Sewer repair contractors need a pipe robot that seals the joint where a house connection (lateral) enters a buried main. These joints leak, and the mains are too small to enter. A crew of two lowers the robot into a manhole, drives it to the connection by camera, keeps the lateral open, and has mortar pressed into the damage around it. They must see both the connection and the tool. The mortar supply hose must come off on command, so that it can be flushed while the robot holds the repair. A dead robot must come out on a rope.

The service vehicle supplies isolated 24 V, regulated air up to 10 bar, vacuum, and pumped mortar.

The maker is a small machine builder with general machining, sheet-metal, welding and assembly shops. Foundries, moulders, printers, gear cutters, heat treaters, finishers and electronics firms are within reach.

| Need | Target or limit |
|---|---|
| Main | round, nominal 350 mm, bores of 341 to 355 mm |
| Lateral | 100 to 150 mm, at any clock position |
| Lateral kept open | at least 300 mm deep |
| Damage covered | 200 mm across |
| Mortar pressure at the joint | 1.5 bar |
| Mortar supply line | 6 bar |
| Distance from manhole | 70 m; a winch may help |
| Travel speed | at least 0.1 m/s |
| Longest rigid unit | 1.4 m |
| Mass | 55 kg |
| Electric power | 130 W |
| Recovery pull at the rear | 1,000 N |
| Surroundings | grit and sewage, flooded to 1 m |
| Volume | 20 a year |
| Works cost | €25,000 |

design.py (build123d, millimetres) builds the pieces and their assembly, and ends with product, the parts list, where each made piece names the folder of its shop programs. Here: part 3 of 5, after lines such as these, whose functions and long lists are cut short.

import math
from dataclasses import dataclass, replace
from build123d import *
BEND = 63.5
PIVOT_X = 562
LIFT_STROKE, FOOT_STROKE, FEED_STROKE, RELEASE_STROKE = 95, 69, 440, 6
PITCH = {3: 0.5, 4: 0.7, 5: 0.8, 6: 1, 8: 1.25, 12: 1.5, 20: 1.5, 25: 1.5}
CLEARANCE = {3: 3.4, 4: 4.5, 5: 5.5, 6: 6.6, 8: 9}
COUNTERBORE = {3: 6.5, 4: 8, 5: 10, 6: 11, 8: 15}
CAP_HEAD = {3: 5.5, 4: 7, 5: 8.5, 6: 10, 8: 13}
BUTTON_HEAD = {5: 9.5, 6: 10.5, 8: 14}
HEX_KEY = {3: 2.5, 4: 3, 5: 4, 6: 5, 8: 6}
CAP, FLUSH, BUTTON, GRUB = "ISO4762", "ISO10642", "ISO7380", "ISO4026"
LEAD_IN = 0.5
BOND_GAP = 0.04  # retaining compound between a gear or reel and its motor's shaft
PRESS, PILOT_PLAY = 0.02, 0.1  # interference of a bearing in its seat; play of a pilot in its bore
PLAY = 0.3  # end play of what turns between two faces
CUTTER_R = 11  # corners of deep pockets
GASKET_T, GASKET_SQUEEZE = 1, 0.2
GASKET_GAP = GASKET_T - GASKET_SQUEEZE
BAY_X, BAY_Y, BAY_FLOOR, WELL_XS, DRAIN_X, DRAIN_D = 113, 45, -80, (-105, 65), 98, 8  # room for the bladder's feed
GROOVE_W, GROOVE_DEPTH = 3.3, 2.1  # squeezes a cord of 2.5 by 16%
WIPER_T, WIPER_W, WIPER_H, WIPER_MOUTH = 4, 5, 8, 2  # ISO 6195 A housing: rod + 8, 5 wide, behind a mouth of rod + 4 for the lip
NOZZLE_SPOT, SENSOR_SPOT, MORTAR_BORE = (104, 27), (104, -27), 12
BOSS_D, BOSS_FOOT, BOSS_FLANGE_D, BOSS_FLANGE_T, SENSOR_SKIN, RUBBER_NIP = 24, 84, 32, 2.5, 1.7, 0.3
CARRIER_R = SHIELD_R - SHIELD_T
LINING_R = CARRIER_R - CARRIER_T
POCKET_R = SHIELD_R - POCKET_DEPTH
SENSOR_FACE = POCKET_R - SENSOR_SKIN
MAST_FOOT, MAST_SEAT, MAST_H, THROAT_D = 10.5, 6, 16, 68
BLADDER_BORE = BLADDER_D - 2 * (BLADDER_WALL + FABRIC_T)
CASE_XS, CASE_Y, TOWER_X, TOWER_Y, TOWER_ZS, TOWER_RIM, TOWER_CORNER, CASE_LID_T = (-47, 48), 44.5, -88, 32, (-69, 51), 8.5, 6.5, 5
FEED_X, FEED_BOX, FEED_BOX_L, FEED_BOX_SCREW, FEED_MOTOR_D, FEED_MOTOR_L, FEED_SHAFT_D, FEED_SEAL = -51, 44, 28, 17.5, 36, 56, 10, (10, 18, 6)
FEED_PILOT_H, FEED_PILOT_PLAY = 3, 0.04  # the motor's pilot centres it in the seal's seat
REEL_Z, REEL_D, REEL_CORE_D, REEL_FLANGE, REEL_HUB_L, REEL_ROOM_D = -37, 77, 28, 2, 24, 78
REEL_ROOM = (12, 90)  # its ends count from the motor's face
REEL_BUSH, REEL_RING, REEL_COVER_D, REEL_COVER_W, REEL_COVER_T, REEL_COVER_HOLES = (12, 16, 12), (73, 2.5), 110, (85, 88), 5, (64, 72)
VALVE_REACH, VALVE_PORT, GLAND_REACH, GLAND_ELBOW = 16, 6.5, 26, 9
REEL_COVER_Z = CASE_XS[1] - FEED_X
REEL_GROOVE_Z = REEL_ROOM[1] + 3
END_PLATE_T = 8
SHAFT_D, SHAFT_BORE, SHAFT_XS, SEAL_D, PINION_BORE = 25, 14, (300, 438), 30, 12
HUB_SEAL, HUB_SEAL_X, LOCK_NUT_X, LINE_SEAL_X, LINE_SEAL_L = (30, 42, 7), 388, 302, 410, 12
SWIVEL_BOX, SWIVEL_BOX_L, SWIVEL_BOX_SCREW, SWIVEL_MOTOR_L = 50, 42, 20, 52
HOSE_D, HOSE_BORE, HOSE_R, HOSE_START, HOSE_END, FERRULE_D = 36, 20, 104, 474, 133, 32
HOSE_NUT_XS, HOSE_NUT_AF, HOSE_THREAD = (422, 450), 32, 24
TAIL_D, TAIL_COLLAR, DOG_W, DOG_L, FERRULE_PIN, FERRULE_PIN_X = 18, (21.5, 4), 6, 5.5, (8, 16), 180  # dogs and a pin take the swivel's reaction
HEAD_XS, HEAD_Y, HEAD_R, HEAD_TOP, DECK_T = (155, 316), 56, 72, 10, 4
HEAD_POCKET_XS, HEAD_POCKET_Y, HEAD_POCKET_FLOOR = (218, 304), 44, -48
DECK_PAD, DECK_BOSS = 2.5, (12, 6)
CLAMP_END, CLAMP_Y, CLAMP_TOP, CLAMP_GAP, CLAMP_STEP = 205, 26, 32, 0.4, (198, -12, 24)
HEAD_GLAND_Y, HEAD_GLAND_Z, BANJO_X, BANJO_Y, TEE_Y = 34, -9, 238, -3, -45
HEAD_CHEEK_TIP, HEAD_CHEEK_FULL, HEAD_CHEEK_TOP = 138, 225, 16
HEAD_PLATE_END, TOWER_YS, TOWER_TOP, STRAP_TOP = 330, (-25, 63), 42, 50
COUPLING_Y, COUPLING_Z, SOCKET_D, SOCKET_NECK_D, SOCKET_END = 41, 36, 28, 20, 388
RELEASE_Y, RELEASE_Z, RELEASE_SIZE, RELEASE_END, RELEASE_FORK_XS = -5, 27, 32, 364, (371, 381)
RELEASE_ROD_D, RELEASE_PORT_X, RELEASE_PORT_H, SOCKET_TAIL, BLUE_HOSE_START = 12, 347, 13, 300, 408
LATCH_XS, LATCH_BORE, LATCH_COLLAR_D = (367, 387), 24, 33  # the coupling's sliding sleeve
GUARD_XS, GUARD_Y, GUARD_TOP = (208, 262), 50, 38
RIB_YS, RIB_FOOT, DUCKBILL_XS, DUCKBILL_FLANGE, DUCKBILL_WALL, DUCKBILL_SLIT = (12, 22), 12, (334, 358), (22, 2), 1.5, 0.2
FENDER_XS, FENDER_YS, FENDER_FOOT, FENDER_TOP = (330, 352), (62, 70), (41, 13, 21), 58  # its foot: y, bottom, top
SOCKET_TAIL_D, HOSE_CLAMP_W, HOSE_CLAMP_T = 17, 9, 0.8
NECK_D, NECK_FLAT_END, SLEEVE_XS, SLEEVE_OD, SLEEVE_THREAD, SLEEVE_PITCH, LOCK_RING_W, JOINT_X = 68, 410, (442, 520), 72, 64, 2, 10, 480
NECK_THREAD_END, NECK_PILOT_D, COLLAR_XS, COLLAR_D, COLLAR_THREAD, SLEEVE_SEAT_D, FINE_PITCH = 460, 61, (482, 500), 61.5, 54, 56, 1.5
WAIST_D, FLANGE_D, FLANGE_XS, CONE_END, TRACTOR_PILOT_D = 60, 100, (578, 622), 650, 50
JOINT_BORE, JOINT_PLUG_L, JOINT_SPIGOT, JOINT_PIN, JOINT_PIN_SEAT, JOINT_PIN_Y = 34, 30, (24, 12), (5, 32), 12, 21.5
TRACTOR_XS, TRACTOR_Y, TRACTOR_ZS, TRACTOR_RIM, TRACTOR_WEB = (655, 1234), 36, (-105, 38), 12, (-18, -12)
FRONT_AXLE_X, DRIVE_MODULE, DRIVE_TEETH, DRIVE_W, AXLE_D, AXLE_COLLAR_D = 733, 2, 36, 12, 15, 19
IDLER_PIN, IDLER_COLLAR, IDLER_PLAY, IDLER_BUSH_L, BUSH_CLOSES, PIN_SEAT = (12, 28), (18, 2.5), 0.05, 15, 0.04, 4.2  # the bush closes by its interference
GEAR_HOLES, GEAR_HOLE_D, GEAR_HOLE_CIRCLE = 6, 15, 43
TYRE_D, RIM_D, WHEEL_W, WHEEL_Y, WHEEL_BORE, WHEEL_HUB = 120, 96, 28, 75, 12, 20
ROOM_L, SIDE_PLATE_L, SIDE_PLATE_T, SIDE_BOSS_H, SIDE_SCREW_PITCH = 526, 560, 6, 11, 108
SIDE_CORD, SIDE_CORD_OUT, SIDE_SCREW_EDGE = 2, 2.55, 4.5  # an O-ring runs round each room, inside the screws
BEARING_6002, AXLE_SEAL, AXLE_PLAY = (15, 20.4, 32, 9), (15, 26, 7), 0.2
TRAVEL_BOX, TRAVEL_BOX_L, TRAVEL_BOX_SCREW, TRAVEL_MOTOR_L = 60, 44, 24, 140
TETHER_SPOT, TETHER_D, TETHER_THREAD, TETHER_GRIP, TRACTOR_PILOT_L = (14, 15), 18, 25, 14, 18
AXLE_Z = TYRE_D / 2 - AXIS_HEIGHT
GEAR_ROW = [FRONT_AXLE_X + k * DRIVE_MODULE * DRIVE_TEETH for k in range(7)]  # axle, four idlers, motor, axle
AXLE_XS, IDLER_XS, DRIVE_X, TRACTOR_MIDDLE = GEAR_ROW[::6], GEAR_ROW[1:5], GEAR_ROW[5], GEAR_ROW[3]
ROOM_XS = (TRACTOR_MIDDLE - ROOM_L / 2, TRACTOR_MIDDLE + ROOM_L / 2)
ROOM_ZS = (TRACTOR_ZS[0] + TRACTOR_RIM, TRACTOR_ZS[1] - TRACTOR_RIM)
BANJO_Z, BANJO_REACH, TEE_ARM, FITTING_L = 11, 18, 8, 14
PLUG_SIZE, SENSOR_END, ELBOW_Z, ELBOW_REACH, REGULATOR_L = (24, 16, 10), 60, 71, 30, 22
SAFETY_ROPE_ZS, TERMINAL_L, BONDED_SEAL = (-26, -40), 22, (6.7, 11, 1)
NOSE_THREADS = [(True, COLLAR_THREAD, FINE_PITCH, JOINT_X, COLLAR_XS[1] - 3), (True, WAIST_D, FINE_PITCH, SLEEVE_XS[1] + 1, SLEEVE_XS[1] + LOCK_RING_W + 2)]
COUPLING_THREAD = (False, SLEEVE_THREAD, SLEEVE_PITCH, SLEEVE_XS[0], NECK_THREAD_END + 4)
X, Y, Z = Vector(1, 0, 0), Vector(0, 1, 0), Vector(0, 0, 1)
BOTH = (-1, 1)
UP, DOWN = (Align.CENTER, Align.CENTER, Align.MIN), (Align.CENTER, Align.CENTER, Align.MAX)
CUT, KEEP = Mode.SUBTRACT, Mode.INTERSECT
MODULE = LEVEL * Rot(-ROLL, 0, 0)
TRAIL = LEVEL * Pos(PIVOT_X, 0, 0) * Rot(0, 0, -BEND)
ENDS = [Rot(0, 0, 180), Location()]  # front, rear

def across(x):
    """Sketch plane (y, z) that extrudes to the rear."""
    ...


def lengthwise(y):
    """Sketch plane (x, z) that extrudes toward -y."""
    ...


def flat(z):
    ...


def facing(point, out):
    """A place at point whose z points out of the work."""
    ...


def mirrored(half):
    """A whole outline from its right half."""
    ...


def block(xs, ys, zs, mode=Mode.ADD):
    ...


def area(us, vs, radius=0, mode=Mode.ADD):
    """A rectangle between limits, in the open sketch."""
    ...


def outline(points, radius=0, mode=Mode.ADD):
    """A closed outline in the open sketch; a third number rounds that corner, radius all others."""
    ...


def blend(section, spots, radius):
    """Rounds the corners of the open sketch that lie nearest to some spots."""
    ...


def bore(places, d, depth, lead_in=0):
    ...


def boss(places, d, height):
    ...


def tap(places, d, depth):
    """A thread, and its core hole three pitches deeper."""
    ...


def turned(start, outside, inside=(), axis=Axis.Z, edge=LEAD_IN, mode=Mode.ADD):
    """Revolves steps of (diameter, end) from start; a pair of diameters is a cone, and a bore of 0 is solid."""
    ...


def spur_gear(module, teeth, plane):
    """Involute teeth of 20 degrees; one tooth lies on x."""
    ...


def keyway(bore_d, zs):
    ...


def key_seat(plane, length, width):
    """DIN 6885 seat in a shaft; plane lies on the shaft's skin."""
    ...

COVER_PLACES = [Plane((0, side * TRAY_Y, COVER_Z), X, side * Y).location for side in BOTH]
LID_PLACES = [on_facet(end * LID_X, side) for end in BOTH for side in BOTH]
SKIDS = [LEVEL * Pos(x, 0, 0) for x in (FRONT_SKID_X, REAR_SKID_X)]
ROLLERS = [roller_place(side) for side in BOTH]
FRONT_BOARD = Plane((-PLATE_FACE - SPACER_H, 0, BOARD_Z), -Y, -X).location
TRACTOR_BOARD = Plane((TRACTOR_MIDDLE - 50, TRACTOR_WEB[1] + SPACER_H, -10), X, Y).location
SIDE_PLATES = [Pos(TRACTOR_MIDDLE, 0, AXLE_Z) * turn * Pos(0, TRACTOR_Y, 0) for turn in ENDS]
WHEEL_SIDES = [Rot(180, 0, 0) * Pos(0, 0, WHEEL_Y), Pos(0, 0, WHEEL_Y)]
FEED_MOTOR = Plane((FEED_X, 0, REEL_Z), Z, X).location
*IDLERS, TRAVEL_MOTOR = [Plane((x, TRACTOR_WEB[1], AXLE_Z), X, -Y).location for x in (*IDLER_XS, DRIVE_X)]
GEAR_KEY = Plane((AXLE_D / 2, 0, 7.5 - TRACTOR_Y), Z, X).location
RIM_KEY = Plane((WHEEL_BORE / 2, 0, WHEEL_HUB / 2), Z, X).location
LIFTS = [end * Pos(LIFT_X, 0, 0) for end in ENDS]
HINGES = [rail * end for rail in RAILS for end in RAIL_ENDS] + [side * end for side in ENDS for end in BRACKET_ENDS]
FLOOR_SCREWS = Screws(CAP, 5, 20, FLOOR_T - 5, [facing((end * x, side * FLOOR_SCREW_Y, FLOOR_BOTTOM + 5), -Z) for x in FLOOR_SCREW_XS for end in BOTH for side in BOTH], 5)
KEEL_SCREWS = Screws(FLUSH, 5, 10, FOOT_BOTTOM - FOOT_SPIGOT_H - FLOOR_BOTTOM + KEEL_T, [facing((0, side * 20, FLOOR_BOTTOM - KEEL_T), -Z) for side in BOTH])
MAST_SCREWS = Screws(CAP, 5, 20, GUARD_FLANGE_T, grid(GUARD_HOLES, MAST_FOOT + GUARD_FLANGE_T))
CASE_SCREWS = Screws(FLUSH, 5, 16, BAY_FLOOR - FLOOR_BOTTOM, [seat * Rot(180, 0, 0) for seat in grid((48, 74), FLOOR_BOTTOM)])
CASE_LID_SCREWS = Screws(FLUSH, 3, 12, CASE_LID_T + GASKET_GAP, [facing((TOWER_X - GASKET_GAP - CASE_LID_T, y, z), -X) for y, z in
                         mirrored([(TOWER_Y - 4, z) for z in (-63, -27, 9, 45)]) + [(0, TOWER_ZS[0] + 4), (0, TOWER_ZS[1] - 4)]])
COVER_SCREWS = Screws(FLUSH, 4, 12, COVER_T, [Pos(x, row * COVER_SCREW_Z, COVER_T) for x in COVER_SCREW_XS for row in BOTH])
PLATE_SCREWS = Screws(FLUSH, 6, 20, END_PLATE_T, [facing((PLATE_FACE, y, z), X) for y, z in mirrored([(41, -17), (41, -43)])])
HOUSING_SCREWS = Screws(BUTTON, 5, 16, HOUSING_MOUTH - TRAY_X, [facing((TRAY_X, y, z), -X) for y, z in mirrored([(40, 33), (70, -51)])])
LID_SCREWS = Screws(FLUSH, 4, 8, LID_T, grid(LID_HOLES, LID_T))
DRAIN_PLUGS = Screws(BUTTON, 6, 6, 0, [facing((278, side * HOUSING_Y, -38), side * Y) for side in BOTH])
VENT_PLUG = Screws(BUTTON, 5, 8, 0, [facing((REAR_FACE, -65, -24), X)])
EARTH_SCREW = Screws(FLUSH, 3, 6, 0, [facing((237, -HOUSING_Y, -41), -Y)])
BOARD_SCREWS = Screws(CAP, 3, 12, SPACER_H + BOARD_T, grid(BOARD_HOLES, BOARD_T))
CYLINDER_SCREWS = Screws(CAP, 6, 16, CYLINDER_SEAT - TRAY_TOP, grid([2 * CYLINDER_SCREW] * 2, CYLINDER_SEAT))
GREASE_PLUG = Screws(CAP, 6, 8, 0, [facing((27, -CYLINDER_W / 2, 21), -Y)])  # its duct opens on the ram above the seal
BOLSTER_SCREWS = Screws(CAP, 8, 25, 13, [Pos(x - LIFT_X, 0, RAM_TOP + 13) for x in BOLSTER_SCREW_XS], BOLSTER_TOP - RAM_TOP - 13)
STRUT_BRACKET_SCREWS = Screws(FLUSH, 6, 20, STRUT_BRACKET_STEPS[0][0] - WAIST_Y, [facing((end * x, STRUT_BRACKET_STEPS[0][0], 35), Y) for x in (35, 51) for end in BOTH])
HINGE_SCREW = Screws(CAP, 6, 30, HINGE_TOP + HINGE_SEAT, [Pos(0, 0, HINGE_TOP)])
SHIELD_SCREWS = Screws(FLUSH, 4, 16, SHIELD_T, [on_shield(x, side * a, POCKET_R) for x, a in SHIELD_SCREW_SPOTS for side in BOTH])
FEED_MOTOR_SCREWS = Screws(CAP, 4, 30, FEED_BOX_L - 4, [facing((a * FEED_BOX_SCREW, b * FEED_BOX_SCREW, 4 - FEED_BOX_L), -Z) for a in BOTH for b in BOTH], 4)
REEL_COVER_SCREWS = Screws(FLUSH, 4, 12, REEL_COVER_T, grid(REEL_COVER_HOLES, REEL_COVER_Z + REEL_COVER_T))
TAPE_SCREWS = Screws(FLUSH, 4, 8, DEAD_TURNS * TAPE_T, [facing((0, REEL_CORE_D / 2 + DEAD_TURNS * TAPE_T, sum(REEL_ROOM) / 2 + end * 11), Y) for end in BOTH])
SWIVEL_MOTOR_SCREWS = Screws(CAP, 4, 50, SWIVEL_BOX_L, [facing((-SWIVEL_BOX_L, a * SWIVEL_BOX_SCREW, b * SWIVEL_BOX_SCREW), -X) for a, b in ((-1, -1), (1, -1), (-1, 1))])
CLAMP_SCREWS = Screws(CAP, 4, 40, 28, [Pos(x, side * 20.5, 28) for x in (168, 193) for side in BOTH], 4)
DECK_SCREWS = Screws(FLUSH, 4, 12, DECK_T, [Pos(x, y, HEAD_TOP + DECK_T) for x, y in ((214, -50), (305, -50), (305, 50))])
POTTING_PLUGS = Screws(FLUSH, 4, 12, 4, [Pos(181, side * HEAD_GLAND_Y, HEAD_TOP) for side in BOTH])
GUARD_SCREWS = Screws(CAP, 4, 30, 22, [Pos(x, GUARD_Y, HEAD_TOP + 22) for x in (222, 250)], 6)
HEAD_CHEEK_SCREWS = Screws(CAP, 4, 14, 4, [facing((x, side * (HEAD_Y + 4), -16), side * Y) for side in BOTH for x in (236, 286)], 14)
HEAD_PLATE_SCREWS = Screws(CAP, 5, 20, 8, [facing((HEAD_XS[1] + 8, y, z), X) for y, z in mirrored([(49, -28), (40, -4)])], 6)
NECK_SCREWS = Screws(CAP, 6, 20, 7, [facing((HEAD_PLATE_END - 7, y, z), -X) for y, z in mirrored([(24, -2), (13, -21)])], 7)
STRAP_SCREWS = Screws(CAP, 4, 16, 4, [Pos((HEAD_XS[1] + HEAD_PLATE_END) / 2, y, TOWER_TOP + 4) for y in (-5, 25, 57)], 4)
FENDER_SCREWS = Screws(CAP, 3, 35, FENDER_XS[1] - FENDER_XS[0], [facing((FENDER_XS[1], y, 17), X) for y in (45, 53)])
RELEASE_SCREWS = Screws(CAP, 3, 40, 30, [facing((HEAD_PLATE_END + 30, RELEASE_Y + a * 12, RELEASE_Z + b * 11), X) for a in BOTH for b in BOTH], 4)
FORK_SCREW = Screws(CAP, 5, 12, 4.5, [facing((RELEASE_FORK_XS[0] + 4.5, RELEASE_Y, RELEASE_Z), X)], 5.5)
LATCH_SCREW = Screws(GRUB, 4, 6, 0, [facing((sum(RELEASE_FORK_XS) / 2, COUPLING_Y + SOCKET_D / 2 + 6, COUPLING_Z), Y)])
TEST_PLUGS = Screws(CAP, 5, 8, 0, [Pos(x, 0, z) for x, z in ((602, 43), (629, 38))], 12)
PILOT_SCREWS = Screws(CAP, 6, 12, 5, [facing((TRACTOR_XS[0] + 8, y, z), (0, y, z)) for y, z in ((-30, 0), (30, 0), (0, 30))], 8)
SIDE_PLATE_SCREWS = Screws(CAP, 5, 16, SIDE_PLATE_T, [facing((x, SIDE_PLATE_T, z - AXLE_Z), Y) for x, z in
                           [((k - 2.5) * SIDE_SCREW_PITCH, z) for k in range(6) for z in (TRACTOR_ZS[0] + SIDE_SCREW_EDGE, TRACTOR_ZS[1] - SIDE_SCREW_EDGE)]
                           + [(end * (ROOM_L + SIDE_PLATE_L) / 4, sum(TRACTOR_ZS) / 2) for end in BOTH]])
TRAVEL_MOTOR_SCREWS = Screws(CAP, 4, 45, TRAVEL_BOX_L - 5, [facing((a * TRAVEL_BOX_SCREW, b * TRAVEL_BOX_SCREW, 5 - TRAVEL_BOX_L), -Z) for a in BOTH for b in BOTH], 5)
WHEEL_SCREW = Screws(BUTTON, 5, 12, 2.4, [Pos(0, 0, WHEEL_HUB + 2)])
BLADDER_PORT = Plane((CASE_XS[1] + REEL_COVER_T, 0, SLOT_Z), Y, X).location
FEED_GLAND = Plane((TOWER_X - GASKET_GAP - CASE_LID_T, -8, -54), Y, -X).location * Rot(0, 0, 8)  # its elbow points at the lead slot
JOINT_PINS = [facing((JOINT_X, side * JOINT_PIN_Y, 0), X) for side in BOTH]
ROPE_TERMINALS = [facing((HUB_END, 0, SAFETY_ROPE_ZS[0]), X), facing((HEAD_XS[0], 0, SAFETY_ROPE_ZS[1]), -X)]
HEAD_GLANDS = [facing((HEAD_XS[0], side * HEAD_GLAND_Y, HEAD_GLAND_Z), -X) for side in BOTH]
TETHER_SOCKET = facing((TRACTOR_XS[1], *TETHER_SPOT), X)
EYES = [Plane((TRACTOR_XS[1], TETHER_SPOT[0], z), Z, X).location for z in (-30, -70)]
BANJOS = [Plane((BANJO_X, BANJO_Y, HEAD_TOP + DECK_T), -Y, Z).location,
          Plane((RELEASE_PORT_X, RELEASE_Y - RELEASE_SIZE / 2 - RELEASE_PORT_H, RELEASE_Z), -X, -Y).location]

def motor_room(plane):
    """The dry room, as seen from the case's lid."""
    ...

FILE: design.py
def make_feed_case():
    top, seal_seat = [Pos(0, 0, MAST_FOOT)], [FEED_MOTOR * Rot(180, 0, 0)]
    with BuildPart() as case:
        block(CASE_XS, (-CASE_Y, CASE_Y), (BAY_FLOOR, MAST_FOOT))
        block((TOWER_X, CASE_XS[0]), (-TOWER_Y, TOWER_Y), TOWER_ZS)
        extrude(motor_room(across(TOWER_X)), amount=FEED_X - TOWER_X, dir=X, mode=CUT)
        bore([FEED_MOTOR * Pos(0, 0, REEL_COVER_Z)], REEL_ROOM_D, REEL_COVER_Z - REEL_ROOM[0], 1)
        bore(seal_seat, FEED_SEAL[1], FEED_PILOT_H + FEED_SEAL[2], LEAD_IN)
        bore(seal_seat, FEED_SHAFT_D + 3, REEL_ROOM[0])
        bore(top, BLADDER_BORE + PILOT_PLAY, MAST_SEAT, LEAD_IN)
        bore(top, THROAT_D, MAST_FOOT - REEL_Z)
        for screws in (FEED_MOTOR_SCREWS, REEL_COVER_SCREWS):
            screws.on([FEED_MOTOR]).thread()
        for screws in (CASE_SCREWS, CASE_LID_SCREWS, MAST_SCREWS):
            screws.thread()
    return case.part


def make_feed_gasket():
    with BuildPart() as gasket:
        block((TOWER_X - GASKET_T, TOWER_X), (-TOWER_Y, TOWER_Y), TOWER_ZS)
        extrude(motor_room(across(TOWER_X)), amount=GASKET_T, dir=-X, mode=CUT)
        bore(CASE_LID_SCREWS.seats, CLEARANCE[3], CASE_LID_SCREWS.grip)
    return gasket.part


def make_feed_lid():
    with BuildPart() as lid:
        block((TOWER_X - GASKET_GAP - CASE_LID_T, TOWER_X - GASKET_GAP), (-TOWER_Y, TOWER_Y), TOWER_ZS)
        tap([FEED_GLAND], 12, CASE_LID_T)
        CASE_LID_SCREWS.clear()
    return lid.part


def make_feed_reel():
    """Lies square under the throat. Tape and bladder wind on it as a roll, so nothing has to lay them."""
    start, end = REEL_ROOM[0] + PLAY, REEL_ROOM[1] - PLAY
    bores = [(FEED_SHAFT_D, start + REEL_HUB_L), (REEL_BUSH[1] - 0.3, end - REEL_BUSH[2] - 2), (REEL_BUSH[1], end)]
    with BuildPart() as reel:
        turned(start, [(REEL_D, start + REEL_FLANGE), (REEL_CORE_D, end - REEL_FLANGE), (REEL_D, end)], bores, edge=0.3)
        keyway(FEED_SHAFT_D, (start, start + REEL_HUB_L))
        TAPE_SCREWS.clear()
        TAPE_SCREWS.thread(REEL_CORE_D / 2)
    return reel.part


def make_reel_cover():
    """Its stub is the reel's outer bearing."""
    face, end, spigot = REEL_ROOM[1] + 1, REEL_COVER_Z + REEL_COVER_T, REEL_ROOM_D - PILOT_PLAY
    outside = [(REEL_BUSH[0] - IDLER_PLAY, REEL_ROOM[1]), (20, face), (spigot, REEL_GROOVE_Z), (REEL_ROOM_D - 2 * GROOVE_DEPTH, REEL_GROOVE_Z + GROOVE_W), (spigot, REEL_COVER_Z), (REEL_COVER_D, end)]
    port = [FEED_MOTOR.inverse() * BLADDER_PORT]
    with BuildPart() as cover:
        turned(REEL_ROOM[1] - REEL_BUSH[2] - 1, outside)
        Box(*REEL_COVER_W, end, align=UP, mode=KEEP)
        tap(port, 5, 6)
        bore(port, 5 - PITCH[5], end - face)
        REEL_COVER_SCREWS.clear()
    return cover.part


# ================================================================ trailing head
def head_section(plane, top):
    with BuildSketch(plane) as section:
        Circle(HEAD_R)
        area((-HEAD_Y, HEAD_Y), (-HEAD_R, top), mode=KEEP)
    return section.sketch


def make_head_body():
    """Its pocket is shut by the deck's gasket, two glands and two line seals."""
    with BuildPart() as body:
        extrude(head_section(across(HEAD_XS[0]), HEAD_TOP), amount=HEAD_XS[1] - HEAD_XS[0], dir=X)
        with BuildSketch(flat(HEAD_TOP)):
            area(HEAD_POCKET_XS, (-HEAD_POCKET_Y, HEAD_POCKET_Y), CUTTER_R)
        extrude(amount=HEAD_POCKET_FLOOR - HEAD_TOP, mode=CUT)
        with BuildSketch(flat(HEAD_TOP)):  # seat of the clamp cap
            area((HEAD_XS[0] - 10, CLAMP_END + 0.5), (-CLAMP_Y - 0.5, CLAMP_Y + 0.5), 6)
        extrude(amount=-HEAD_TOP, mode=CUT)
        block((CLAMP_END + 0.5, HEAD_XS[1]), (-HEAD_Y, HEAD_Y), (HEAD_TOP - GASKET_GAP, HEAD_TOP), CUT)
        bore([facing((HEAD_XS[0], 0, 0), -X)], FERRULE_D, CLAMP_END - HEAD_XS[0] - 6)
        bore([facing((HEAD_XS[0], 0, 0), -X)], SHAFT_BORE, HEAD_XS[1] - HEAD_XS[0])
        tap(HEAD_GLANDS, 12, 10)
        tap(ROPE_TERMINALS[1:], 5, 10)
        bore(HEAD_GLANDS, 10.5, HEAD_POCKET_XS[0] - HEAD_XS[0] + 8)
        for screws in (CLAMP_SCREWS, DECK_SCREWS, GUARD_SCREWS):
            screws.thread()
        POTTING_PLUGS.clear()
        POTTING_PLUGS.thread(HEAD_TOP - POTTING_PLUGS.grip - HEAD_GLAND_Z - 4)
        HEAD_PLATE_SCREWS.thread(18)
        HEAD_CHEEK_SCREWS.thread(HEAD_Y - HEAD_POCKET_Y)
    return body.part


def make_clamp_cap():
    with BuildPart() as cap:
        with BuildSketch(flat(CLAMP_GAP)):
            outline([(HEAD_XS[0], -CLAMP_Y), (CLAMP_END, -CLAMP_Y, 6), (CLAMP_END, CLAMP_Y, 6), (HEAD_XS[0], CLAMP_Y)])
        extrude(amount=CLAMP_TOP - CLAMP_GAP, dir=Z)
        bore([facing((HEAD_XS[0], 0, 0), -X)], FERRULE_D, CLAMP_END - HEAD_XS[0] - 6)
        bore([facing((HEAD_XS[0], 0, 0), -X)], SHAFT_BORE, CLAMP_END - HEAD_XS[0])
        bore([facing((FERRULE_PIN_X, 0, 0), -Z)], FERRULE_PIN[0] + PILOT_PLAY, FERRULE_D / 2 + FERRULE_PIN[1] - 6)
        with BuildSketch(flat(CLAMP_STEP[2])):
            area((CLAMP_STEP[0], CLAMP_END + 15), (CLAMP_STEP[1], CLAMP_Y + 15), 6.5)
        extrude(amount=CLAMP_TOP - CLAMP_STEP[2], mode=CUT)
        CLAMP_SCREWS.clear()
    return cap.part


def make_head_deck():
    """The third air line passes it between a fitting below and a banjo above."""
    with BuildPart() as deck:
        block((CLAMP_END + 1, HEAD_XS[1] - 0.2), (-HEAD_Y, HEAD_Y), (HEAD_TOP, HEAD_TOP + DECK_T))
        with BuildSketch(flat(HEAD_TOP)):
            area((HEAD_POCKET_XS[0] + PLAY, HEAD_POCKET_XS[1] - PLAY), (PLAY - HEAD_POCKET_Y, HEAD_POCKET_Y - PLAY), CUTTER_R)
        extrude(amount=-DECK_PAD)
        boss([facing((BANJO_X, BANJO_Y, HEAD_TOP), -Z)], *DECK_BOSS)
        DECK_SCREWS.clear()
        bore(GUARD_SCREWS.seats, CLEARANCE[4], GUARD_SCREWS.grip)
        tap(BANJOS[:1], 5, DECK_T + DECK_BOSS[1])
    return deck.part


def make_deck_gasket():
    with BuildPart() as gasket:
        with BuildSketch(flat(HEAD_TOP - GASKET_GAP)):
            area((CLAMP_END + 1, HEAD_XS[1] - 0.2), (-HEAD_Y, HEAD_Y))
            area(HEAD_POCKET_XS, (-HEAD_POCKET_Y, HEAD_POCKET_Y), CUTTER_R, CUT)
        extrude(amount=GASKET_T)
        for screws in (DECK_SCREWS, GUARD_SCREWS):
            bore(screws.seats, CLEARANCE[4], screws.grip + GASKET_T)
    return gasket.part

def make_hose_guard():
    with BuildPart() as guard:
        with BuildSketch(lengthwise(GUARD_Y + 6)):
            outline([(GUARD_XS[0], HEAD_TOP + DECK_T), (GUARD_XS[1], HEAD_TOP + DECK_T), (GUARD_XS[1], GUARD_TOP), (GUARD_XS[0] + 6, GUARD_TOP), (GUARD_XS[0], GUARD_TOP - 6)])
        extrude(amount=12, dir=-Y)
        GUARD_SCREWS.clear()
    return guard.part


def make_right_head_cheek():
    with BuildPart() as cheek:
        turned(HEAD_CHEEK_TIP, [((2 * HEAD_Y + 4, 2 * HEAD_R), HEAD_CHEEK_FULL), (2 * HEAD_R, HEAD_PLATE_END - 4), ((2 * HEAD_R, 2 * HEAD_R - 8), HEAD_PLATE_END)], axis=Axis.X, edge=0)
        block((HEAD_CHEEK_TIP, HEAD_PLATE_END), (HEAD_Y, HEAD_R + 1), (-40, HEAD_CHEEK_TOP - 3), KEEP)
        HEAD_CHEEK_SCREWS.clear()
    return cheek.part


def make_left_head_cheek():
    return mirror(make_right_head_cheek(), Plane.XZ)


def make_head_plate():
    with BuildPart() as plate:
        with BuildSketch(across(HEAD_XS[1])) as section:  # with a tower for the mortar coupling and its release cylinder
            add(head_section(Plane.XY, HEAD_TOP + DECK_T))
            outline([(TOWER_YS[0], HEAD_TOP + DECK_T), (TOWER_YS[0], TOWER_TOP), (TOWER_YS[1], TOWER_TOP), (TOWER_YS[1], HEAD_TOP + DECK_T + 12), (HEAD_Y, HEAD_TOP + DECK_T)])
            blend(section, [(y, HEAD_TOP + DECK_T) for y in (TOWER_YS[0], HEAD_Y)], 6.5)
            with Locations((COUPLING_Y, COUPLING_Z + 10)):
                SlotCenterToCenter(20, SOCKET_NECK_D, rotation=90, mode=CUT)
        extrude(amount=HEAD_PLATE_END - HEAD_XS[1], dir=X)
        bore([facing((HEAD_PLATE_END, 0, 0), X)], 18, HEAD_PLATE_END - HEAD_XS[1], LEAD_IN)
        HEAD_PLATE_SCREWS.clear()
        NECK_SCREWS.clear()
        STRAP_SCREWS.thread()
        FENDER_SCREWS.thread(HEAD_PLATE_END - HEAD_XS[1])
        RELEASE_SCREWS.thread(HEAD_PLATE_END - HEAD_XS[1])
    return plate.part


def make_coupling_strap():
    """Its rib parts the coupling from the release cylinder."""
    with BuildPart() as strap:
        block((HEAD_XS[1], HEAD_PLATE_END), TOWER_YS, (TOWER_TOP + CLAMP_GAP, STRAP_TOP))
        block((HEAD_PLATE_END, RELEASE_END), RIB_YS, (RIB_FOOT, STRAP_TOP))
        bore([facing((HEAD_PLATE_END, COUPLING_Y, COUPLING_Z), X)], SOCKET_NECK_D, HEAD_PLATE_END - HEAD_XS[1])
        STRAP_SCREWS.clear()
    return strap.part


def make_coupling_fender():
    """Keeps the pipe's wall off the mortar coupling."""
    width, (foot_y, bottom, top) = FENDER_XS[1] - FENDER_XS[0], FENDER_FOOT
    with BuildPart() as fender:
        with BuildSketch(across(FENDER_XS[0])):
            outline([(foot_y, bottom), (FENDER_YS[1] - 10, bottom), (FENDER_YS[1], bottom + 10), (FENDER_YS[1], FENDER_TOP), (FENDER_YS[0], FENDER_TOP), (FENDER_YS[0], top, 5.5), (foot_y, top)])
        extrude(amount=width, dir=X)
        with BuildSketch(lengthwise(FENDER_YS[1])), Locations((sum(FENDER_XS) / 2, bottom)):
            SlotOverall(2 * (FENDER_TOP - bottom), width, rotation=90)
        extrude(amount=FENDER_YS[1], mode=KEEP)
        FENDER_SCREWS.clear()
    return fender.part


def make_release_fork():
    """Its ring draws the coupling's sleeve back by the collar, which frees the mortar hose's plug."""
    ring_r, bar = SOCKET_D / 2 + 6, RELEASE_Y + 13
    with BuildPart() as fork:
        with BuildSketch(across(RELEASE_FORK_XS[0])) as section:
            outline([(RELEASE_Y, RELEASE_Z - 8), (bar, RELEASE_Z - 8, 2.5), (bar, RELEASE_Z - 15), (bar + 7, RELEASE_Z - 15), (bar + 7, COUPLING_Z + 12, 2.5), (COUPLING_Y, COUPLING_Z + 12),
                     (COUPLING_Y, COUPLING_Z + ring_r), (bar, COUPLING_Z + ring_r), (bar, RELEASE_Z + 8, 2.5), (RELEASE_Y, RELEASE_Z + 8)])
            with Locations((RELEASE_Y, RELEASE_Z)):
                Circle(11)
            with Locations((COUPLING_Y, COUPLING_Z)):
                Circle(ring_r)
            blend(section, [(COUPLING_Y - 16, COUPLING_Z + 12)], 2.2)
        extrude(amount=RELEASE_FORK_XS[1] - RELEASE_FORK_XS[0], dir=X)
        bore([facing((RELEASE_FORK_XS[1], COUPLING_Y, COUPLING_Z), X)], SOCKET_D + PILOT_PLAY, RELEASE_FORK_XS[1] - RELEASE_FORK_XS[0], LEAD_IN)
        bore([Pos(sum(RELEASE_FORK_XS) / 2, bar + 7, COUPLING_Z + ring_r)], 4.5, 5)  # for a hook, to free it by hand
        FORK_SCREW.clear()
        LATCH_SCREW.thread(7)
    return fork.part


def make_head_neck():
    outside = [(17.95, HEAD_PLATE_END), (NECK_D, SLEEVE_XS[0] - 1), (NECK_PILOT_D, SLEEVE_XS[0] + 4), (SLEEVE_THREAD, NECK_THREAD_END), (NECK_PILOT_D, JOINT_X)]
    with BuildPart() as neck:
        turned(HEAD_PLATE_END - 4, outside, [(SHAFT_BORE, NECK_FLAT_END + 8), (JOINT_BORE - 4, JOINT_X - JOINT_PLUG_L), (JOINT_BORE, JOINT_X)], Axis.X)
        bore(JOINT_PINS, JOINT_PIN[0] + PILOT_PLAY, JOINT_PIN[1] - JOINT_PIN_SEAT + 1)
        block((HEAD_PLATE_END, NECK_FLAT_END), (-NECK_D, NECK_D), (HEAD_TOP, NECK_D), CUT)
        NECK_SCREWS.thread()
    return neck.part


def spanner_holes(x, d, depth):
    """Underneath, for a hook spanner"""
    bore([Pos(x, 0, 0) * Rot(a, 0, 0) * Pos(0, 0, SLEEVE_OD / 2) for a in (140, 220)], d, depth)


def make_coupling_sleeve():
    """A union nut: it screws onto the neck, and its shoulder draws the tractor's nose home by the collar, 2 mm a turn.

    Two pins enter before its thread does; they clock the connector, and take the swivel's reaction.
    """
    inside = [(SLEEVE_THREAD, COUPLING_THREAD[4]), (SLEEVE_THREAD - SLEEVE_PITCH, COLLAR_XS[1]), (SLEEVE_SEAT_D + PLAY, SLEEVE_XS[1])]
    with BuildPart() as sleeve:
        turned(SLEEVE_XS[0], [(NECK_D + 1, SLEEVE_XS[0] + 8), (SLEEVE_OD, SLEEVE_XS[1])], inside, Axis.X)
        spanner_holes((COLLAR_XS[1] + SLEEVE_XS[1]) / 2, 6, 5)
    return sleeve.part


def make_coupling_collar():
    """Screwed onto the nose inside the sleeve, with high-strength thread lock."""
    with BuildPart() as collar:
        turned(COLLAR_XS[0], [(COLLAR_D, COLLAR_XS[1])], [(COLLAR_THREAD, COLLAR_XS[1])], Axis.X, edge=0.3)
        block((COLLAR_XS[0], COLLAR_XS[0] + 2.5), (-COLLAR_D, COLLAR_D), (-3, 3), CUT)  # for a tube spanner
    return collar.part


def make_lock_ring():
    """Jams the sleeve's shoulder against the collar."""
    with BuildPart() as ring:
        turned(SLEEVE_XS[1], [(SLEEVE_OD, SLEEVE_XS[1] + LOCK_RING_W)], [(WAIST_D, SLEEVE_XS[1] + LOCK_RING_W)], Axis.X, edge=0.75)
        spanner_holes(SLEEVE_XS[1] + LOCK_RING_W / 2, 4, 4)
    return ring.part


def make_tractor_nose():
    end = TRACTOR_XS[0] + TRACTOR_PILOT_L
    outside = [(COLLAR_THREAD, NOSE_THREADS[0][4]), (COLLAR_THREAD - 2.5, COLLAR_XS[1]), (SLEEVE_SEAT_D, NOSE_THREADS[1][3]), (WAIST_D, FLANGE_XS[0]), (FLANGE_D, FLANGE_XS[1]),
               ((FLANGE_D, 2 * TRACTOR_Y), CONE_END), (2 * TRACTOR_Y, TRACTOR_XS[0]), (TRACTOR_PILOT_D - PILOT_PLAY, end)]
    with BuildPart() as nose:
        turned(JOINT_X, outside, [(JOINT_BORE, JOINT_X + JOINT_PLUG_L), (JOINT_BORE - 2, end)], Axis.X)
        bore([pin * Rot(180, 0, 0) for pin in JOINT_PINS], JOINT_PIN[0] + PILOT_PLAY, JOINT_PIN_SEAT)
        bore([Pos(FLANGE_XS[0] + 22, 0, 0) * Rot(a, 0, 0) * Pos(0, 0, FLANGE_D / 2) for a in (-148, -32, 32, 148)], 14, 14)  # for a pin spanner
        TEST_PLUGS.thread()
        bore(TEST_PLUGS.seats, 4.2, 30)
        bore([seat * Pos(0, 0, TEST_PLUGS.sunk) for seat in TEST_PLUGS.seats], COUNTERBORE[5], TEST_PLUGS.sunk)
        PILOT_SCREWS.thread(11)
    return nose.part


# ================================================================ tractor
def make_tractor_body():
    inlet = [facing((TRACTOR_XS[0], 0, 0), -X)]
    with BuildPart() as body:
        block(TRACTOR_XS, (-TRACTOR_Y, TRACTOR_Y), TRACTOR_ZS)
        for side, web in zip(BOTH, TRACTOR_WEB):  # gear room, motor room
            with BuildSketch(lengthwise(web)):
                area(ROOM_XS, ROOM_ZS, CUTTER_R)
            extrude(amount=2 * TRACTOR_Y, dir=side * Y, mode=CUT)
        web = TRACTOR_WEB[1] - TRACTOR_WEB[0]
        for xs, d, lead_in in ((AXLE_XS, 22, 0), (IDLER_XS, IDLER_PIN[0] - PRESS, LEAD_IN), ([DRIVE_X], 32, LEAD_IN)):
            bore([facing((x, TRACTOR_WEB[1], AXLE_Z), Y) for x in xs], d, web, lead_in)
        bore(inlet, TRACTOR_PILOT_D, TRACTOR_PILOT_L + 1, LEAD_IN)
        bore(inlet, SHAFT_BORE, ROOM_XS[0] - TRACTOR_XS[0])
        replace(PILOT_SCREWS, grip=10).clear()
        SIDE_PLATE_SCREWS.on(SIDE_PLATES).thread()
        TRAVEL_MOTOR_SCREWS.on([TRAVEL_MOTOR]).thread(web)
        BOARD_SCREWS.on([TRACTOR_BOARD]).thread(web)
        tap([TETHER_SOCKET], TETHER_THREAD, TETHER_GRIP + 3)
        bore([TETHER_SOCKET], TETHER_THREAD - PITCH[TETHER_THREAD], TRACTOR_XS[1] - ROOM_XS[1] + CUTTER_R)
        tap(EYES, 8, 15)
    return body.part


def side_ring_path(out):
    """In a side plate: the room's outline, grown."""
    with BuildSketch(lengthwise(0), mode=Mode.PRIVATE) as path, Locations((0, sum(ROOM_ZS) / 2 - AXLE_Z)):
        RectangleRounded(ROOM_L + 2 * out, ROOM_ZS[1] - ROOM_ZS[0] + 2 * out, CUTTER_R + out)
    return path.sketch


def make_tractor_side_plate():
    """It fits either side, so it has a pin seat at each place between the axles. It lies metal to metal on the body, and squeezes its O-ring by a quarter."""
    first, *between, last = [facing((x - TRACTOR_MIDDLE, 0, 0), -Y) for x in GEAR_ROW]
    with BuildPart() as plate:
        block((-SIDE_PLATE_L / 2, SIDE_PLATE_L / 2), (0, SIDE_PLATE_T), [z - AXLE_Z for z in TRACTOR_ZS])
        boss([seat * Rot(180, 0, 0) for seat in (first, last)], 44, SIDE_PLATE_T + SIDE_BOSS_H)
        bore([first, last], BEARING_6002[2] - PRESS, BEARING_6002[3] + AXLE_PLAY, LEAD_IN)
        bore([first, last], AXLE_SEAL[1], SIDE_PLATE_T + SIDE_BOSS_H)
        bore(between, IDLER_PIN[0] + IDLER_PLAY, PIN_SEAT)
        groove = side_ring_path(SIDE_CORD_OUT + 0.675 * SIDE_CORD) - side_ring_path(SIDE_CORD_OUT - 0.675 * SIDE_CORD)
        extrude(groove, amount=0.75 * SIDE_CORD, dir=Y, mode=CUT)
        SIDE_PLATE_SCREWS.clear()
    return plate.part


def make_tractor_axle():
    end = WHEEL_Y + WHEEL_HUB - 0.4
    with BuildPart() as axle:
        turned(-end, [(WHEEL_BORE - 0.02, -WHEEL_Y), (AXLE_D, DRIVE_W + 3 - TRACTOR_Y), (AXLE_COLLAR_D, TRACTOR_Y), (AXLE_D, WHEEL_Y), (WHEEL_BORE - 0.02, end)])
        key_seat(Plane(GEAR_KEY), 12, 5)
        for side in WHEEL_SIDES:
            key_seat(Plane(side * RIM_KEY), 14, 4)
        WHEEL_SCREW.on(WHEEL_SIDES).thread()
    return axle.part


def make_drive_gear():
    with BuildPart() as gear:
        extrude(spur_gear(DRIVE_MODULE, DRIVE_TEETH, Plane.XY), amount=DRIVE_W, dir=Z)
        boss([facing((0, 0, 0), -Z)], AXLE_COLLAR_D, 3)
        bore([Pos(0, 0, DRIVE_W)], AXLE_D, DRIVE_W + 3, LEAD_IN)
        keyway(AXLE_D, (-3, DRIVE_W))
        with PolarLocations(GEAR_HOLE_CIRCLE / 2, GEAR_HOLES, 180 / GEAR_HOLES):
            Cylinder(GEAR_HOLE_D / 2, DRIVE_W, align=UP, mode=CUT)
    return gear.part


def make_idler_pin():
    """Pressed into the web up to its collar, which is the idler's thrust face. The play comes off its ground journal."""
    web = TRACTOR_WEB[1] - TRACTOR_WEB[0]
    with BuildPart() as pin:
        turned(0, [(IDLER_PIN[0], web), (IDLER_COLLAR[0], web + IDLER_COLLAR[1]), (IDLER_PIN[0] - IDLER_PLAY, IDLER_PIN[1])])
    return pin.part


def make_wheel_rim():
    with BuildPart() as rim:
        turned(0, [(RIM_D, WHEEL_W)], [(WHEEL_BORE, WHEEL_HUB), (RIM_D - 12, WHEEL_W)])
        keyway(WHEEL_BORE, (0, WHEEL_HUB))
    return rim.part


# ================================================================ bought parts
def hexagon(across_flats, zs):
    with BuildSketch(flat(zs[0])) as section:
        RegularPolygon(across_flats / 2, 6, major_radius=False)
    extrude(section.sketch, amount=zs[1] - zs[0])


def make_screw(norm, d, length):
    top = {CAP: d, BUTTON: 0.55 * d}.get(norm, 0)
    with BuildPart() as screw:
        if norm == CAP:
            turned(-length, [(d, 0), (CAP_HEAD[d], d)], edge=d / 10)
        elif norm == FLUSH:
            turned(-length, [(d, -0.62 * d), ((d, 2.24 * d), 0)], edge=d / 10)
        elif norm == BUTTON:
            turned(-length, [(d, 0), (BUTTON_HEAD[d], 0.15 * d), ((BUTTON_HEAD[d], 1.4 * d), 0.4 * d), ((1.4 * d, 0.8 * d), top)], edge=0)
        else:
            turned(-length, [(d, 0)], edge=d / 10)
        with BuildSketch(flat(top)):
            RegularPolygon((HEX_KEY[d] if norm == CAP else 0.55 * d) / 2, 6, major_radius=False)
        extrude(amount=-0.45 * d, mode=CUT)
    return screw.part


def make_ring(inside, outside, length):
    """Bearing rings, bushes, seals, washers, spacers, glasses, cameras and lamps."""
    with BuildPart() as ring:
        turned(0, [(outside, length)], [(inside, length)], edge=0)
    return ring.part


def make_guide_strip(d, groove):
    """Round a ram or foot of diameter d."""
    outside, z, width = groove
    with BuildPart() as strip:
        turned(z + 0.1, [(outside, z + width - 0.1)], [(d, z + width - 0.1)], edge=0)
    return strip.part


def make_wiper(d):
    """Its body lies in the groove, and its lip stands out of the mouth."""
    r, body = d / 2, WIPER_W - 0.1
    with BuildPart() as wiper:
        with BuildSketch(Plane.XZ):
            outline([(r + 0.6, 0.1), (r + WIPER_T, 0.1), (r + WIPER_T, body), (r + WIPER_MOUTH - 0.1, body), (r + 0.6, WIPER_H), (r - RUBBER_NIP, WIPER_H), (r + 0.6, body)])
        revolve(axis=Axis.Z)
    return wiper.part


def make_side_ring():
    path = side_ring_path(SIDE_CORD_OUT).wire().moved(Pos(0, 0.375 * SIDE_CORD, 0))
    with BuildPart() as ring:
        with BuildSketch(Plane(path @ 0, z_dir=path % 0)):
            Circle(SIDE_CORD / 2)
        sweep(path=path)
    return ring.part


def make_boss_washer():
    """As squeezed under the carrier."""
    with BuildPart() as washer:
        turned(BOSS_FOOT, [(BOSS_FLANGE_D, CARRIER_R)], [(BOSS_D, CARRIER_R)], edge=0)
        Cylinder(LINING_R + RUBBER_NIP, 2 * BOSS_FLANGE_D, rotation=(0, 90, 0), mode=KEEP)
    return washer.part


def make_dowel(d, length):
    with BuildPart() as dowel:
        turned(0, [(d, length)], edge=d / 10)
    return dowel.part


def make_o_ring(inside, cord):
    with BuildPart() as ring:
        Torus((inside + cord) / 2, cord / 2)
    return ring.part


def key(length, width):
    with BuildSketch(flat(-width / 2 - 0.5)) as plan:
        SlotOverall(length, width)
    return extrude(plan.sketch, amount=width, mode=Mode.PRIVATE)


def make_key(length, width):
    with BuildPart() as parallel_key:
        add(key(length, width))
    return parallel_key.part


def make_lock_nut():
    with BuildPart() as nut:
        turned(0, [((32, 38), 2), (38, 7)], [(SHAFT_D, 7)], edge=0)
        with PolarLocations(19, 4):
            Box(4, 5, 7, align=UP, mode=CUT)
    return nut.part


def make_swivel_motor():
    with BuildPart() as motor:
        block((-SWIVEL_BOX_L, 0), (-SWIVEL_BOX / 2, SWIVEL_BOX / 2), (-SWIVEL_BOX / 2, SWIVEL_BOX / 2))
        boss([facing((-SWIVEL_BOX_L / 2, SWIVEL_BOX / 2, 6), Y)], 36, SWIVEL_MOTOR_L)
        bore([facing((0, 0, 0), X)], PINION_BORE + 0.1, 20)
        SWIVEL_MOTOR_SCREWS.clear()
    return motor.part


def make_motor_shaft(d, zs, key_z, key_width, key_l=12):
    with BuildPart() as shaft:
        turned(zs[0], [(d - BOND_GAP, zs[1])])
        add(key(key_l, key_width - BOND_GAP).moved(Plane((d / 2, 0, key_z), Z, X).location))
    return shaft.part


def make_travel_motor():
    with BuildPart() as motor:
        block((-TRAVEL_BOX / 2, TRAVEL_BOX / 2), (-TRAVEL_BOX / 2, TRAVEL_BOX / 2), (-TRAVEL_BOX_L, 0))
        boss([facing((-TRAVEL_BOX / 2, 35, -TRAVEL_BOX_L / 2), X)], 42, TRAVEL_MOTOR_L)
        boss([Location()], 31.96, 3)
        bore([Pos(0, 0, 3)], AXLE_D + 0.1, 28)
        TRAVEL_MOTOR_SCREWS.clear()
    return motor.part


def make_feed_motor():
    with BuildPart() as motor:
        with BuildSketch():
            RectangleRounded(FEED_BOX, FEED_BOX, 4)
        extrude(amount=-FEED_BOX_L)
        boss([facing((FEED_BOX / 2, 0, -FEED_MOTOR_D / 2 - PLAY), X)], FEED_MOTOR_D, FEED_MOTOR_L)
        boss([Location()], FEED_SEAL[1] - FEED_PILOT_PLAY, FEED_PILOT_H)
        bore([Pos(0, 0, FEED_PILOT_H)], FEED_SHAFT_D + 0.1, FEED_PILOT_H + 20)
        FEED_MOTOR_SCREWS.clear()
    return motor.part


def make_gland():
    with BuildPart() as gland:
        turned(-8, [(12, 5.5), (16.7, 17), ((16.7, 12), 22)], edge=0)
        hexagon(15, (0, 3.5))
        bore([Pos(0, 0, 22)], 6.6, 30)
    return gland.part


def make_elbow_gland():
    with BuildPart() as gland:
        turned(-8, [(12, 0), (16, GLAND_ELBOW + 8)], edge=0)
        hexagon(17, (0, 3.5))
        boss([facing((0, 0, GLAND_ELBOW), X)], 15, GLAND_REACH)
        bore([facing((0, 0, -8), -Z)], 8, GLAND_ELBOW + 12)
        bore([facing((GLAND_REACH, 0, GLAND_ELBOW), X)], 6.6, GLAND_REACH)
    return gland.part


def make_exhaust_valve():
    """Lets the bladder's air out on the spot as soon as the line is vented; a flap on its exhaust keeps water out."""
    with BuildPart() as valve:
        turned(-4, [(5, 0), (12, 20), (9, 26)], edge=0)
        hexagon(13, (0, 2))
        boss([facing((0, 0, VALVE_PORT), X)], 8, VALVE_REACH)
        bore([facing((0, 0, -4), -Z)], 3, 4 + VALVE_PORT)
    return valve.part


def make_hose_clamp(d):
    """A worm-drive clamp; its screw lies along y."""
    housing = d / 2 + 4
    with BuildPart() as clamp:
        turned(0, [(d + 2 * HOSE_CLAMP_T, HOSE_CLAMP_W)], edge=0)
        block((d / 2 - 2, housing + 3), (-6, 6), (0, HOSE_CLAMP_W))
        with BuildSketch(lengthwise(6)), Locations((housing, HOSE_CLAMP_W / 2)):
            RegularPolygon(3.5, 6, major_radius=False)
        extrude(amount=-6)
        bore([Pos(0, 0, HOSE_CLAMP_W)], d, HOSE_CLAMP_W)
    return clamp.part


def make_cable_boot():
    with BuildPart() as boot:
        turned(6, [(20, 20), ((20, 8), 44)], [(16.2, 17), ((16.2, 12), 22), (5, 44)], edge=0)
    return boot.part


def make_joint_plug():
    with BuildPart() as plug:
        turned(JOINT_X - JOINT_PLUG_L, [(JOINT_BORE - PILOT_PLAY, JOINT_X), (JOINT_SPIGOT[0] - PILOT_PLAY, JOINT_X + JOINT_SPIGOT[1] - PLAY)], axis=Axis.X)
    return plug.part


def make_joint_socket():
    with BuildPart() as socket:
        turned(JOINT_X, [(JOINT_BORE - PILOT_PLAY, JOINT_X + JOINT_PLUG_L)], [(JOINT_SPIGOT[0], JOINT_X + JOINT_SPIGOT[1]), (0, JOINT_X + JOINT_PLUG_L)], Axis.X)
    return socket.part


def make_tether_socket():
    with BuildPart() as socket:
        turned(-TETHER_GRIP, [(TETHER_THREAD, 4), (28, 40), ((28, TETHER_D + 3), 55)], edge=0)
        hexagon(30, (0, 4))
    return socket.part


def make_line_seal(lines, oversize):
    """A rubber insert that is squeezed round a cable and its air tubes; the more lines, the thinner its walls and the less its oversize."""
    with BuildPart() as seal:
        turned(0, [(SHAFT_BORE + oversize, LINE_SEAL_L)], axis=Axis.X, edge=0)
        for y, z, d in lines:
            bore([facing((0, y, z), -X)], d, LINE_SEAL_L)
    return seal.part


def make_rope_terminal():
    with BuildPart() as terminal:
        turned(-8, [(5, 0), (6, TERMINAL_L)], edge=0)
        hexagon(7, (0, 6))
    return terminal.part


def make_shield_nut():
    with BuildPart() as nut:
        turned(0, [(6.6, 3.2), ((6.6, 5.6), 5)], edge=0)
        hexagon(7, (0, 3.2))
        bore([Pos(0, 0, 5)], SHIELD_SCREWS.d, 5)
    return nut.part


def make_push_in_fitting():
    with BuildPart() as fitting:
        turned(-4, [(5, 0), (7.8, FITTING_L)], edge=0)
        hexagon(8, (0, 6))
        bore([Pos(0, 0, FITTING_L)], 2.5, FITTING_L + 4)
    return fitting.part


def make_purge_regulator():
    with BuildPart() as regulator:
        turned(-4, [(5, 0), (9.5, REGULATOR_L - 6), (7.8, REGULATOR_L)], edge=0)
        hexagon(10, (0, 6))
        bore([Pos(0, 0, REGULATOR_L)], 2.5, REGULATOR_L + 4)
    return regulator.part


def make_banjo():
    with BuildPart() as banjo:
        turned(-4, [(5, 0), (9, 2 * BANJO_Z)], edge=0)
        hexagon(10, (2 * BANJO_Z - 2, 2 * BANJO_Z + 2))
        with Locations((0, 0, BANJO_Z)):
            Sphere(BANJO_Z - 1.5, rotation=(0, 0, 180))
        boss([facing((0, 0, BANJO_Z), X)], 8, BANJO_REACH)
    return banjo.part


def make_tee():
    with BuildPart() as tee:
        turned(-TEE_ARM, [(8, TEE_ARM)], axis=Axis.X)
        boss([facing((0, 0, 0), Y)], 7.5, TEE_ARM)
    return tee.part


def make_fill_valve():
    with BuildPart() as valve:
        turned(-END_PLATE_T, [(8, 20), (10, 28), (6, 32)], edge=0)
        hexagon(11, (0, 5))
    return valve.part


def make_harness_plug():
    with BuildPart() as plug:
        Box(*PLUG_SIZE, align=UP)
    return plug.part


def make_pressure_sensor():
    with BuildPart() as sensor:
        turned(SENSOR_END, [(18, BOSS_FOOT), (20, SENSOR_FACE)], edge=0)
        hexagon(30, (BOSS_FOOT - 4, BOSS_FOOT))
    return sensor.part


def make_mortar_elbow():
    with BuildPart() as elbow:
        turned(ELBOW_Z - 9, [(20, POCKET_R)], edge=0)
        hexagon(30, (BOSS_FOOT - 4, BOSS_FOOT))
        boss([facing((0, 0, ELBOW_Z), X)], 17, ELBOW_REACH)
        bore([Pos(0, 0, POCKET_R)], MORTAR_BORE + 1, POCKET_R + 7 - ELBOW_Z)
        bore([facing((ELBOW_REACH, 0, ELBOW_Z), X)], MORTAR_BORE, ELBOW_REACH)
    return elbow.part


def make_hose_nut():
    with BuildPart() as nut:
        hexagon(HOSE_NUT_AF, HOSE_NUT_XS)
        turned(HOSE_NUT_XS[0], [((HOSE_NUT_AF, 38), HOSE_NUT_XS[0] + 2), (38, HOSE_NUT_XS[1] - 2), ((38, HOSE_NUT_AF), HOSE_NUT_XS[1])],
               [(HOSE_THREAD, SHAFT_XS[1] + TAIL_COLLAR[1]), (TAIL_D + 0.2, HOSE_NUT_XS[1])], edge=0, mode=KEEP)
    return nut.part


def make_front_ferrule():
    with BuildPart() as ferrule:
        outside = [(TAIL_COLLAR[0], SHAFT_XS[1] + TAIL_COLLAR[1]), (TAIL_D, HOSE_NUT_XS[1] + PLAY), (FERRULE_D, HOSE_START)]
        turned(SHAFT_XS[1] - DOG_L, outside, [(SHAFT_BORE, HOSE_START)], Axis.X, edge=0)
        for side in BOTH:  # two dogs stay
            block((SHAFT_XS[1] - DOG_L, SHAFT_XS[1]), (side * (DOG_W - PILOT_PLAY) / 2, side * FERRULE_D), (-FERRULE_D, FERRULE_D), CUT)
    return ferrule.part


def make_rear_ferrule():
    with BuildPart() as ferrule:
        turned(HOSE_END, [(FERRULE_D, CLAMP_END - 6)], [(SHAFT_BORE, CLAMP_END - 6)], Axis.X, edge=0)
        bore([Pos(FERRULE_PIN_X, 0, FERRULE_D / 2)], FERRULE_PIN[0] + PILOT_PLAY, 6.5)
    return ferrule.part


def make_coupling_hose():
    tangent = HOSE_R * math.tan(math.radians(BEND / 2))
    with BuildPart() as hose:
        with BuildLine() as path:
            straight = Line((HOSE_START - PIVOT_X, 0), (-tangent, 0))
            bow = JernArc(straight @ 1, X, HOSE_R, -BEND)
            Line(bow @ 1, bow @ 1 + (bow % 1) * (HOSE_END - tangent))
        with BuildSketch(across(HOSE_START - PIVOT_X)):
            Circle(HOSE_D / 2)
            Circle(HOSE_BORE / 2, mode=CUT)
        sweep(path=path.wire())
    return hose.part


def make_coupling_socket():
    with BuildPart() as socket:
        turned(SOCKET_TAIL, [(SOCKET_TAIL_D, HEAD_XS[1] - 5), (SOCKET_NECK_D + 2, HEAD_XS[1] - 0.1), (SOCKET_NECK_D, HEAD_PLATE_END + 0.1),
                             (SOCKET_D, LATCH_XS[0] - RELEASE_STROKE), (LATCH_BORE, SOCKET_END)],
               [(MORTAR_BORE, DUCKBILL_XS[0] - 2), (DUCKBILL_FLANGE[0] - 2, DUCKBILL_XS[1] - DUCKBILL_FLANGE[1]), (DUCKBILL_FLANGE[0], DUCKBILL_XS[1]), (18, SOCKET_END)])
    return socket.part


def make_mortar_valve():
    """A duckbill: the pump opens its lips, and the pocket's pressure shuts them when the supply hose is dropped."""
    (lips, end), neck = DUCKBILL_XS, DUCKBILL_XS[1] - DUCKBILL_FLANGE[1]
    bill = [(DUCKBILL_SLIT / 2, lips), (DUCKBILL_SLIT / 2, lips + 3), (MORTAR_BORE / 2, neck - 3), (MORTAR_BORE / 2, end)]
    with BuildPart(mode=Mode.PRIVATE) as way_through:
        turned(lips, [(MORTAR_BORE, end)], edge=0)
        with BuildSketch(lengthwise(0)):
            outline(mirrored(bill))
        extrude(amount=MORTAR_BORE, both=True, mode=KEEP)
    with BuildPart() as valve:
        turned(lips, [(MORTAR_BORE + 2 * DUCKBILL_WALL, neck)], edge=0)
        with BuildSketch(lengthwise(0)):
            outline(mirrored([(u + DUCKBILL_WALL, z) for u, z in bill]))
        extrude(amount=MORTAR_BORE, both=True, mode=KEEP)
        boss([Pos(0, 0, neck)], *DUCKBILL_FLANGE)
        add(way_through.part, mode=CUT)
    return valve.part


def make_coupling_latch():
    # The balls under it are not drawn
    with BuildPart() as sleeve:
        turned(LATCH_XS[0], [(LATCH_COLLAR_D, RELEASE_FORK_XS[0]), (SOCKET_D, LATCH_XS[1])], [(LATCH_BORE + PILOT_PLAY, LATCH_XS[1])])
    return sleeve.part


def make_coupling_plug():
    with BuildPart() as plug:
        turned(DUCKBILL_XS[1], [(17.9, SOCKET_END), (SOCKET_D - 2, SOCKET_END + 4), (SOCKET_D + 2, BLUE_HOSE_START)], [(MORTAR_BORE, BLUE_HOSE_START)])
    return plug.part


def make_release_cylinder():
    half = RELEASE_SIZE / 2
    with BuildPart() as cylinder:
        block((HEAD_PLATE_END, RELEASE_END), (RELEASE_Y - half, RELEASE_Y + half), (RELEASE_Z - half, RELEASE_Z + half))
        block((RELEASE_PORT_X - 7, RELEASE_PORT_X + 7), (RELEASE_Y - half - RELEASE_PORT_H, RELEASE_Y - half), (RELEASE_Z - 8, RELEASE_Z + 8))
        bore([facing((RELEASE_END, RELEASE_Y, RELEASE_Z), X)], RELEASE_ROD_D + 0.1, RELEASE_END - HEAD_PLATE_END - 4)
        bore([facing((RELEASE_END - 4, RELEASE_Y, RELEASE_Z), X)], 20, 4 + RELEASE_STROKE)
        tap(BANJOS[1:], 5, 6)
        RELEASE_SCREWS.clear()
    return cylinder.part


def make_release_rod():
    with BuildPart() as rod:
        turned(HEAD_PLATE_END + 11, [(RELEASE_ROD_D, RELEASE_END - 8), (19.9, RELEASE_END - 4), (RELEASE_ROD_D, RELEASE_FORK_XS[0])], axis=Axis.X, edge=0)
        FORK_SCREW.on([Pos(0, -RELEASE_Y, -RELEASE_Z)]).thread()
    return rod.part


def make_tyre():
    with BuildPart() as tyre:
        turned(0, [(TYRE_D, WHEEL_W)], edge=4)
        bore([Pos(0, 0, WHEEL_W)], RIM_D, WHEEL_W)
        with PolarLocations(TYRE_D / 2, 18):
            Box(6, 5, WHEEL_W, align=UP, mode=CUT)
    return tyre.part


def make_eye_bolt():
    with BuildPart() as eye:
        turned(-13, [(8, 0), (20, 5)], edge=0)
        with Locations((0, 0, 18)):
            Torus(14, 4, rotation=(90, 0, 0))
    return eye.part


# ================================================================ where the screws, seals and lines go
ALL_ROLLERS = [skid * roller for skid in SKIDS for roller in ROLLERS]
SCREWS = {
    "Floor screw": FLOOR_SCREWS.on([MODULE]),

    "Support screw": KEEL_SCREWS.on(LIFTS).on([MODULE]),
    "Mast screw": MAST_SCREWS.on([MODULE]),
    "Case screw": CASE_SCREWS.on([MODULE]),
    "Feed lid screw": CASE_LID_SCREWS.on([MODULE]),
    "Side cover screw": COVER_SCREWS.on(COVER_PLACES).on([MODULE]),
    "End plate screw": PLATE_SCREWS.on(ENDS).on([MODULE]),
    "Housing screw": HOUSING_SCREWS.on(ENDS).on([MODULE]),
    "Housing cover screw": LID_SCREWS.on(LID_PLACES).on([MODULE]),
    "Drain plug": DRAIN_PLUGS.on(ENDS).on([MODULE]),
    "Vent plug": VENT_PLUG.on([MODULE]),
    "Earth screw": EARTH_SCREW.on([MODULE]),
    "Board screw": BOARD_SCREWS.on([MODULE * FRONT_BOARD, TRAIL * TRACTOR_BOARD]),
    "Cylinder head screw": CYLINDER_SCREWS.on(LIFTS).on([MODULE]),
    "Grease plug": GREASE_PLUG.on(LIFTS).on([MODULE]),
    "Bolster screw": BOLSTER_SCREWS.on(LIFTS).on([MODULE]),
    "Strut bracket screw": STRUT_BRACKET_SCREWS.on(ENDS).on([MODULE]),
    "Hinge screw": HINGE_SCREW.on(HINGES).on([MODULE]),
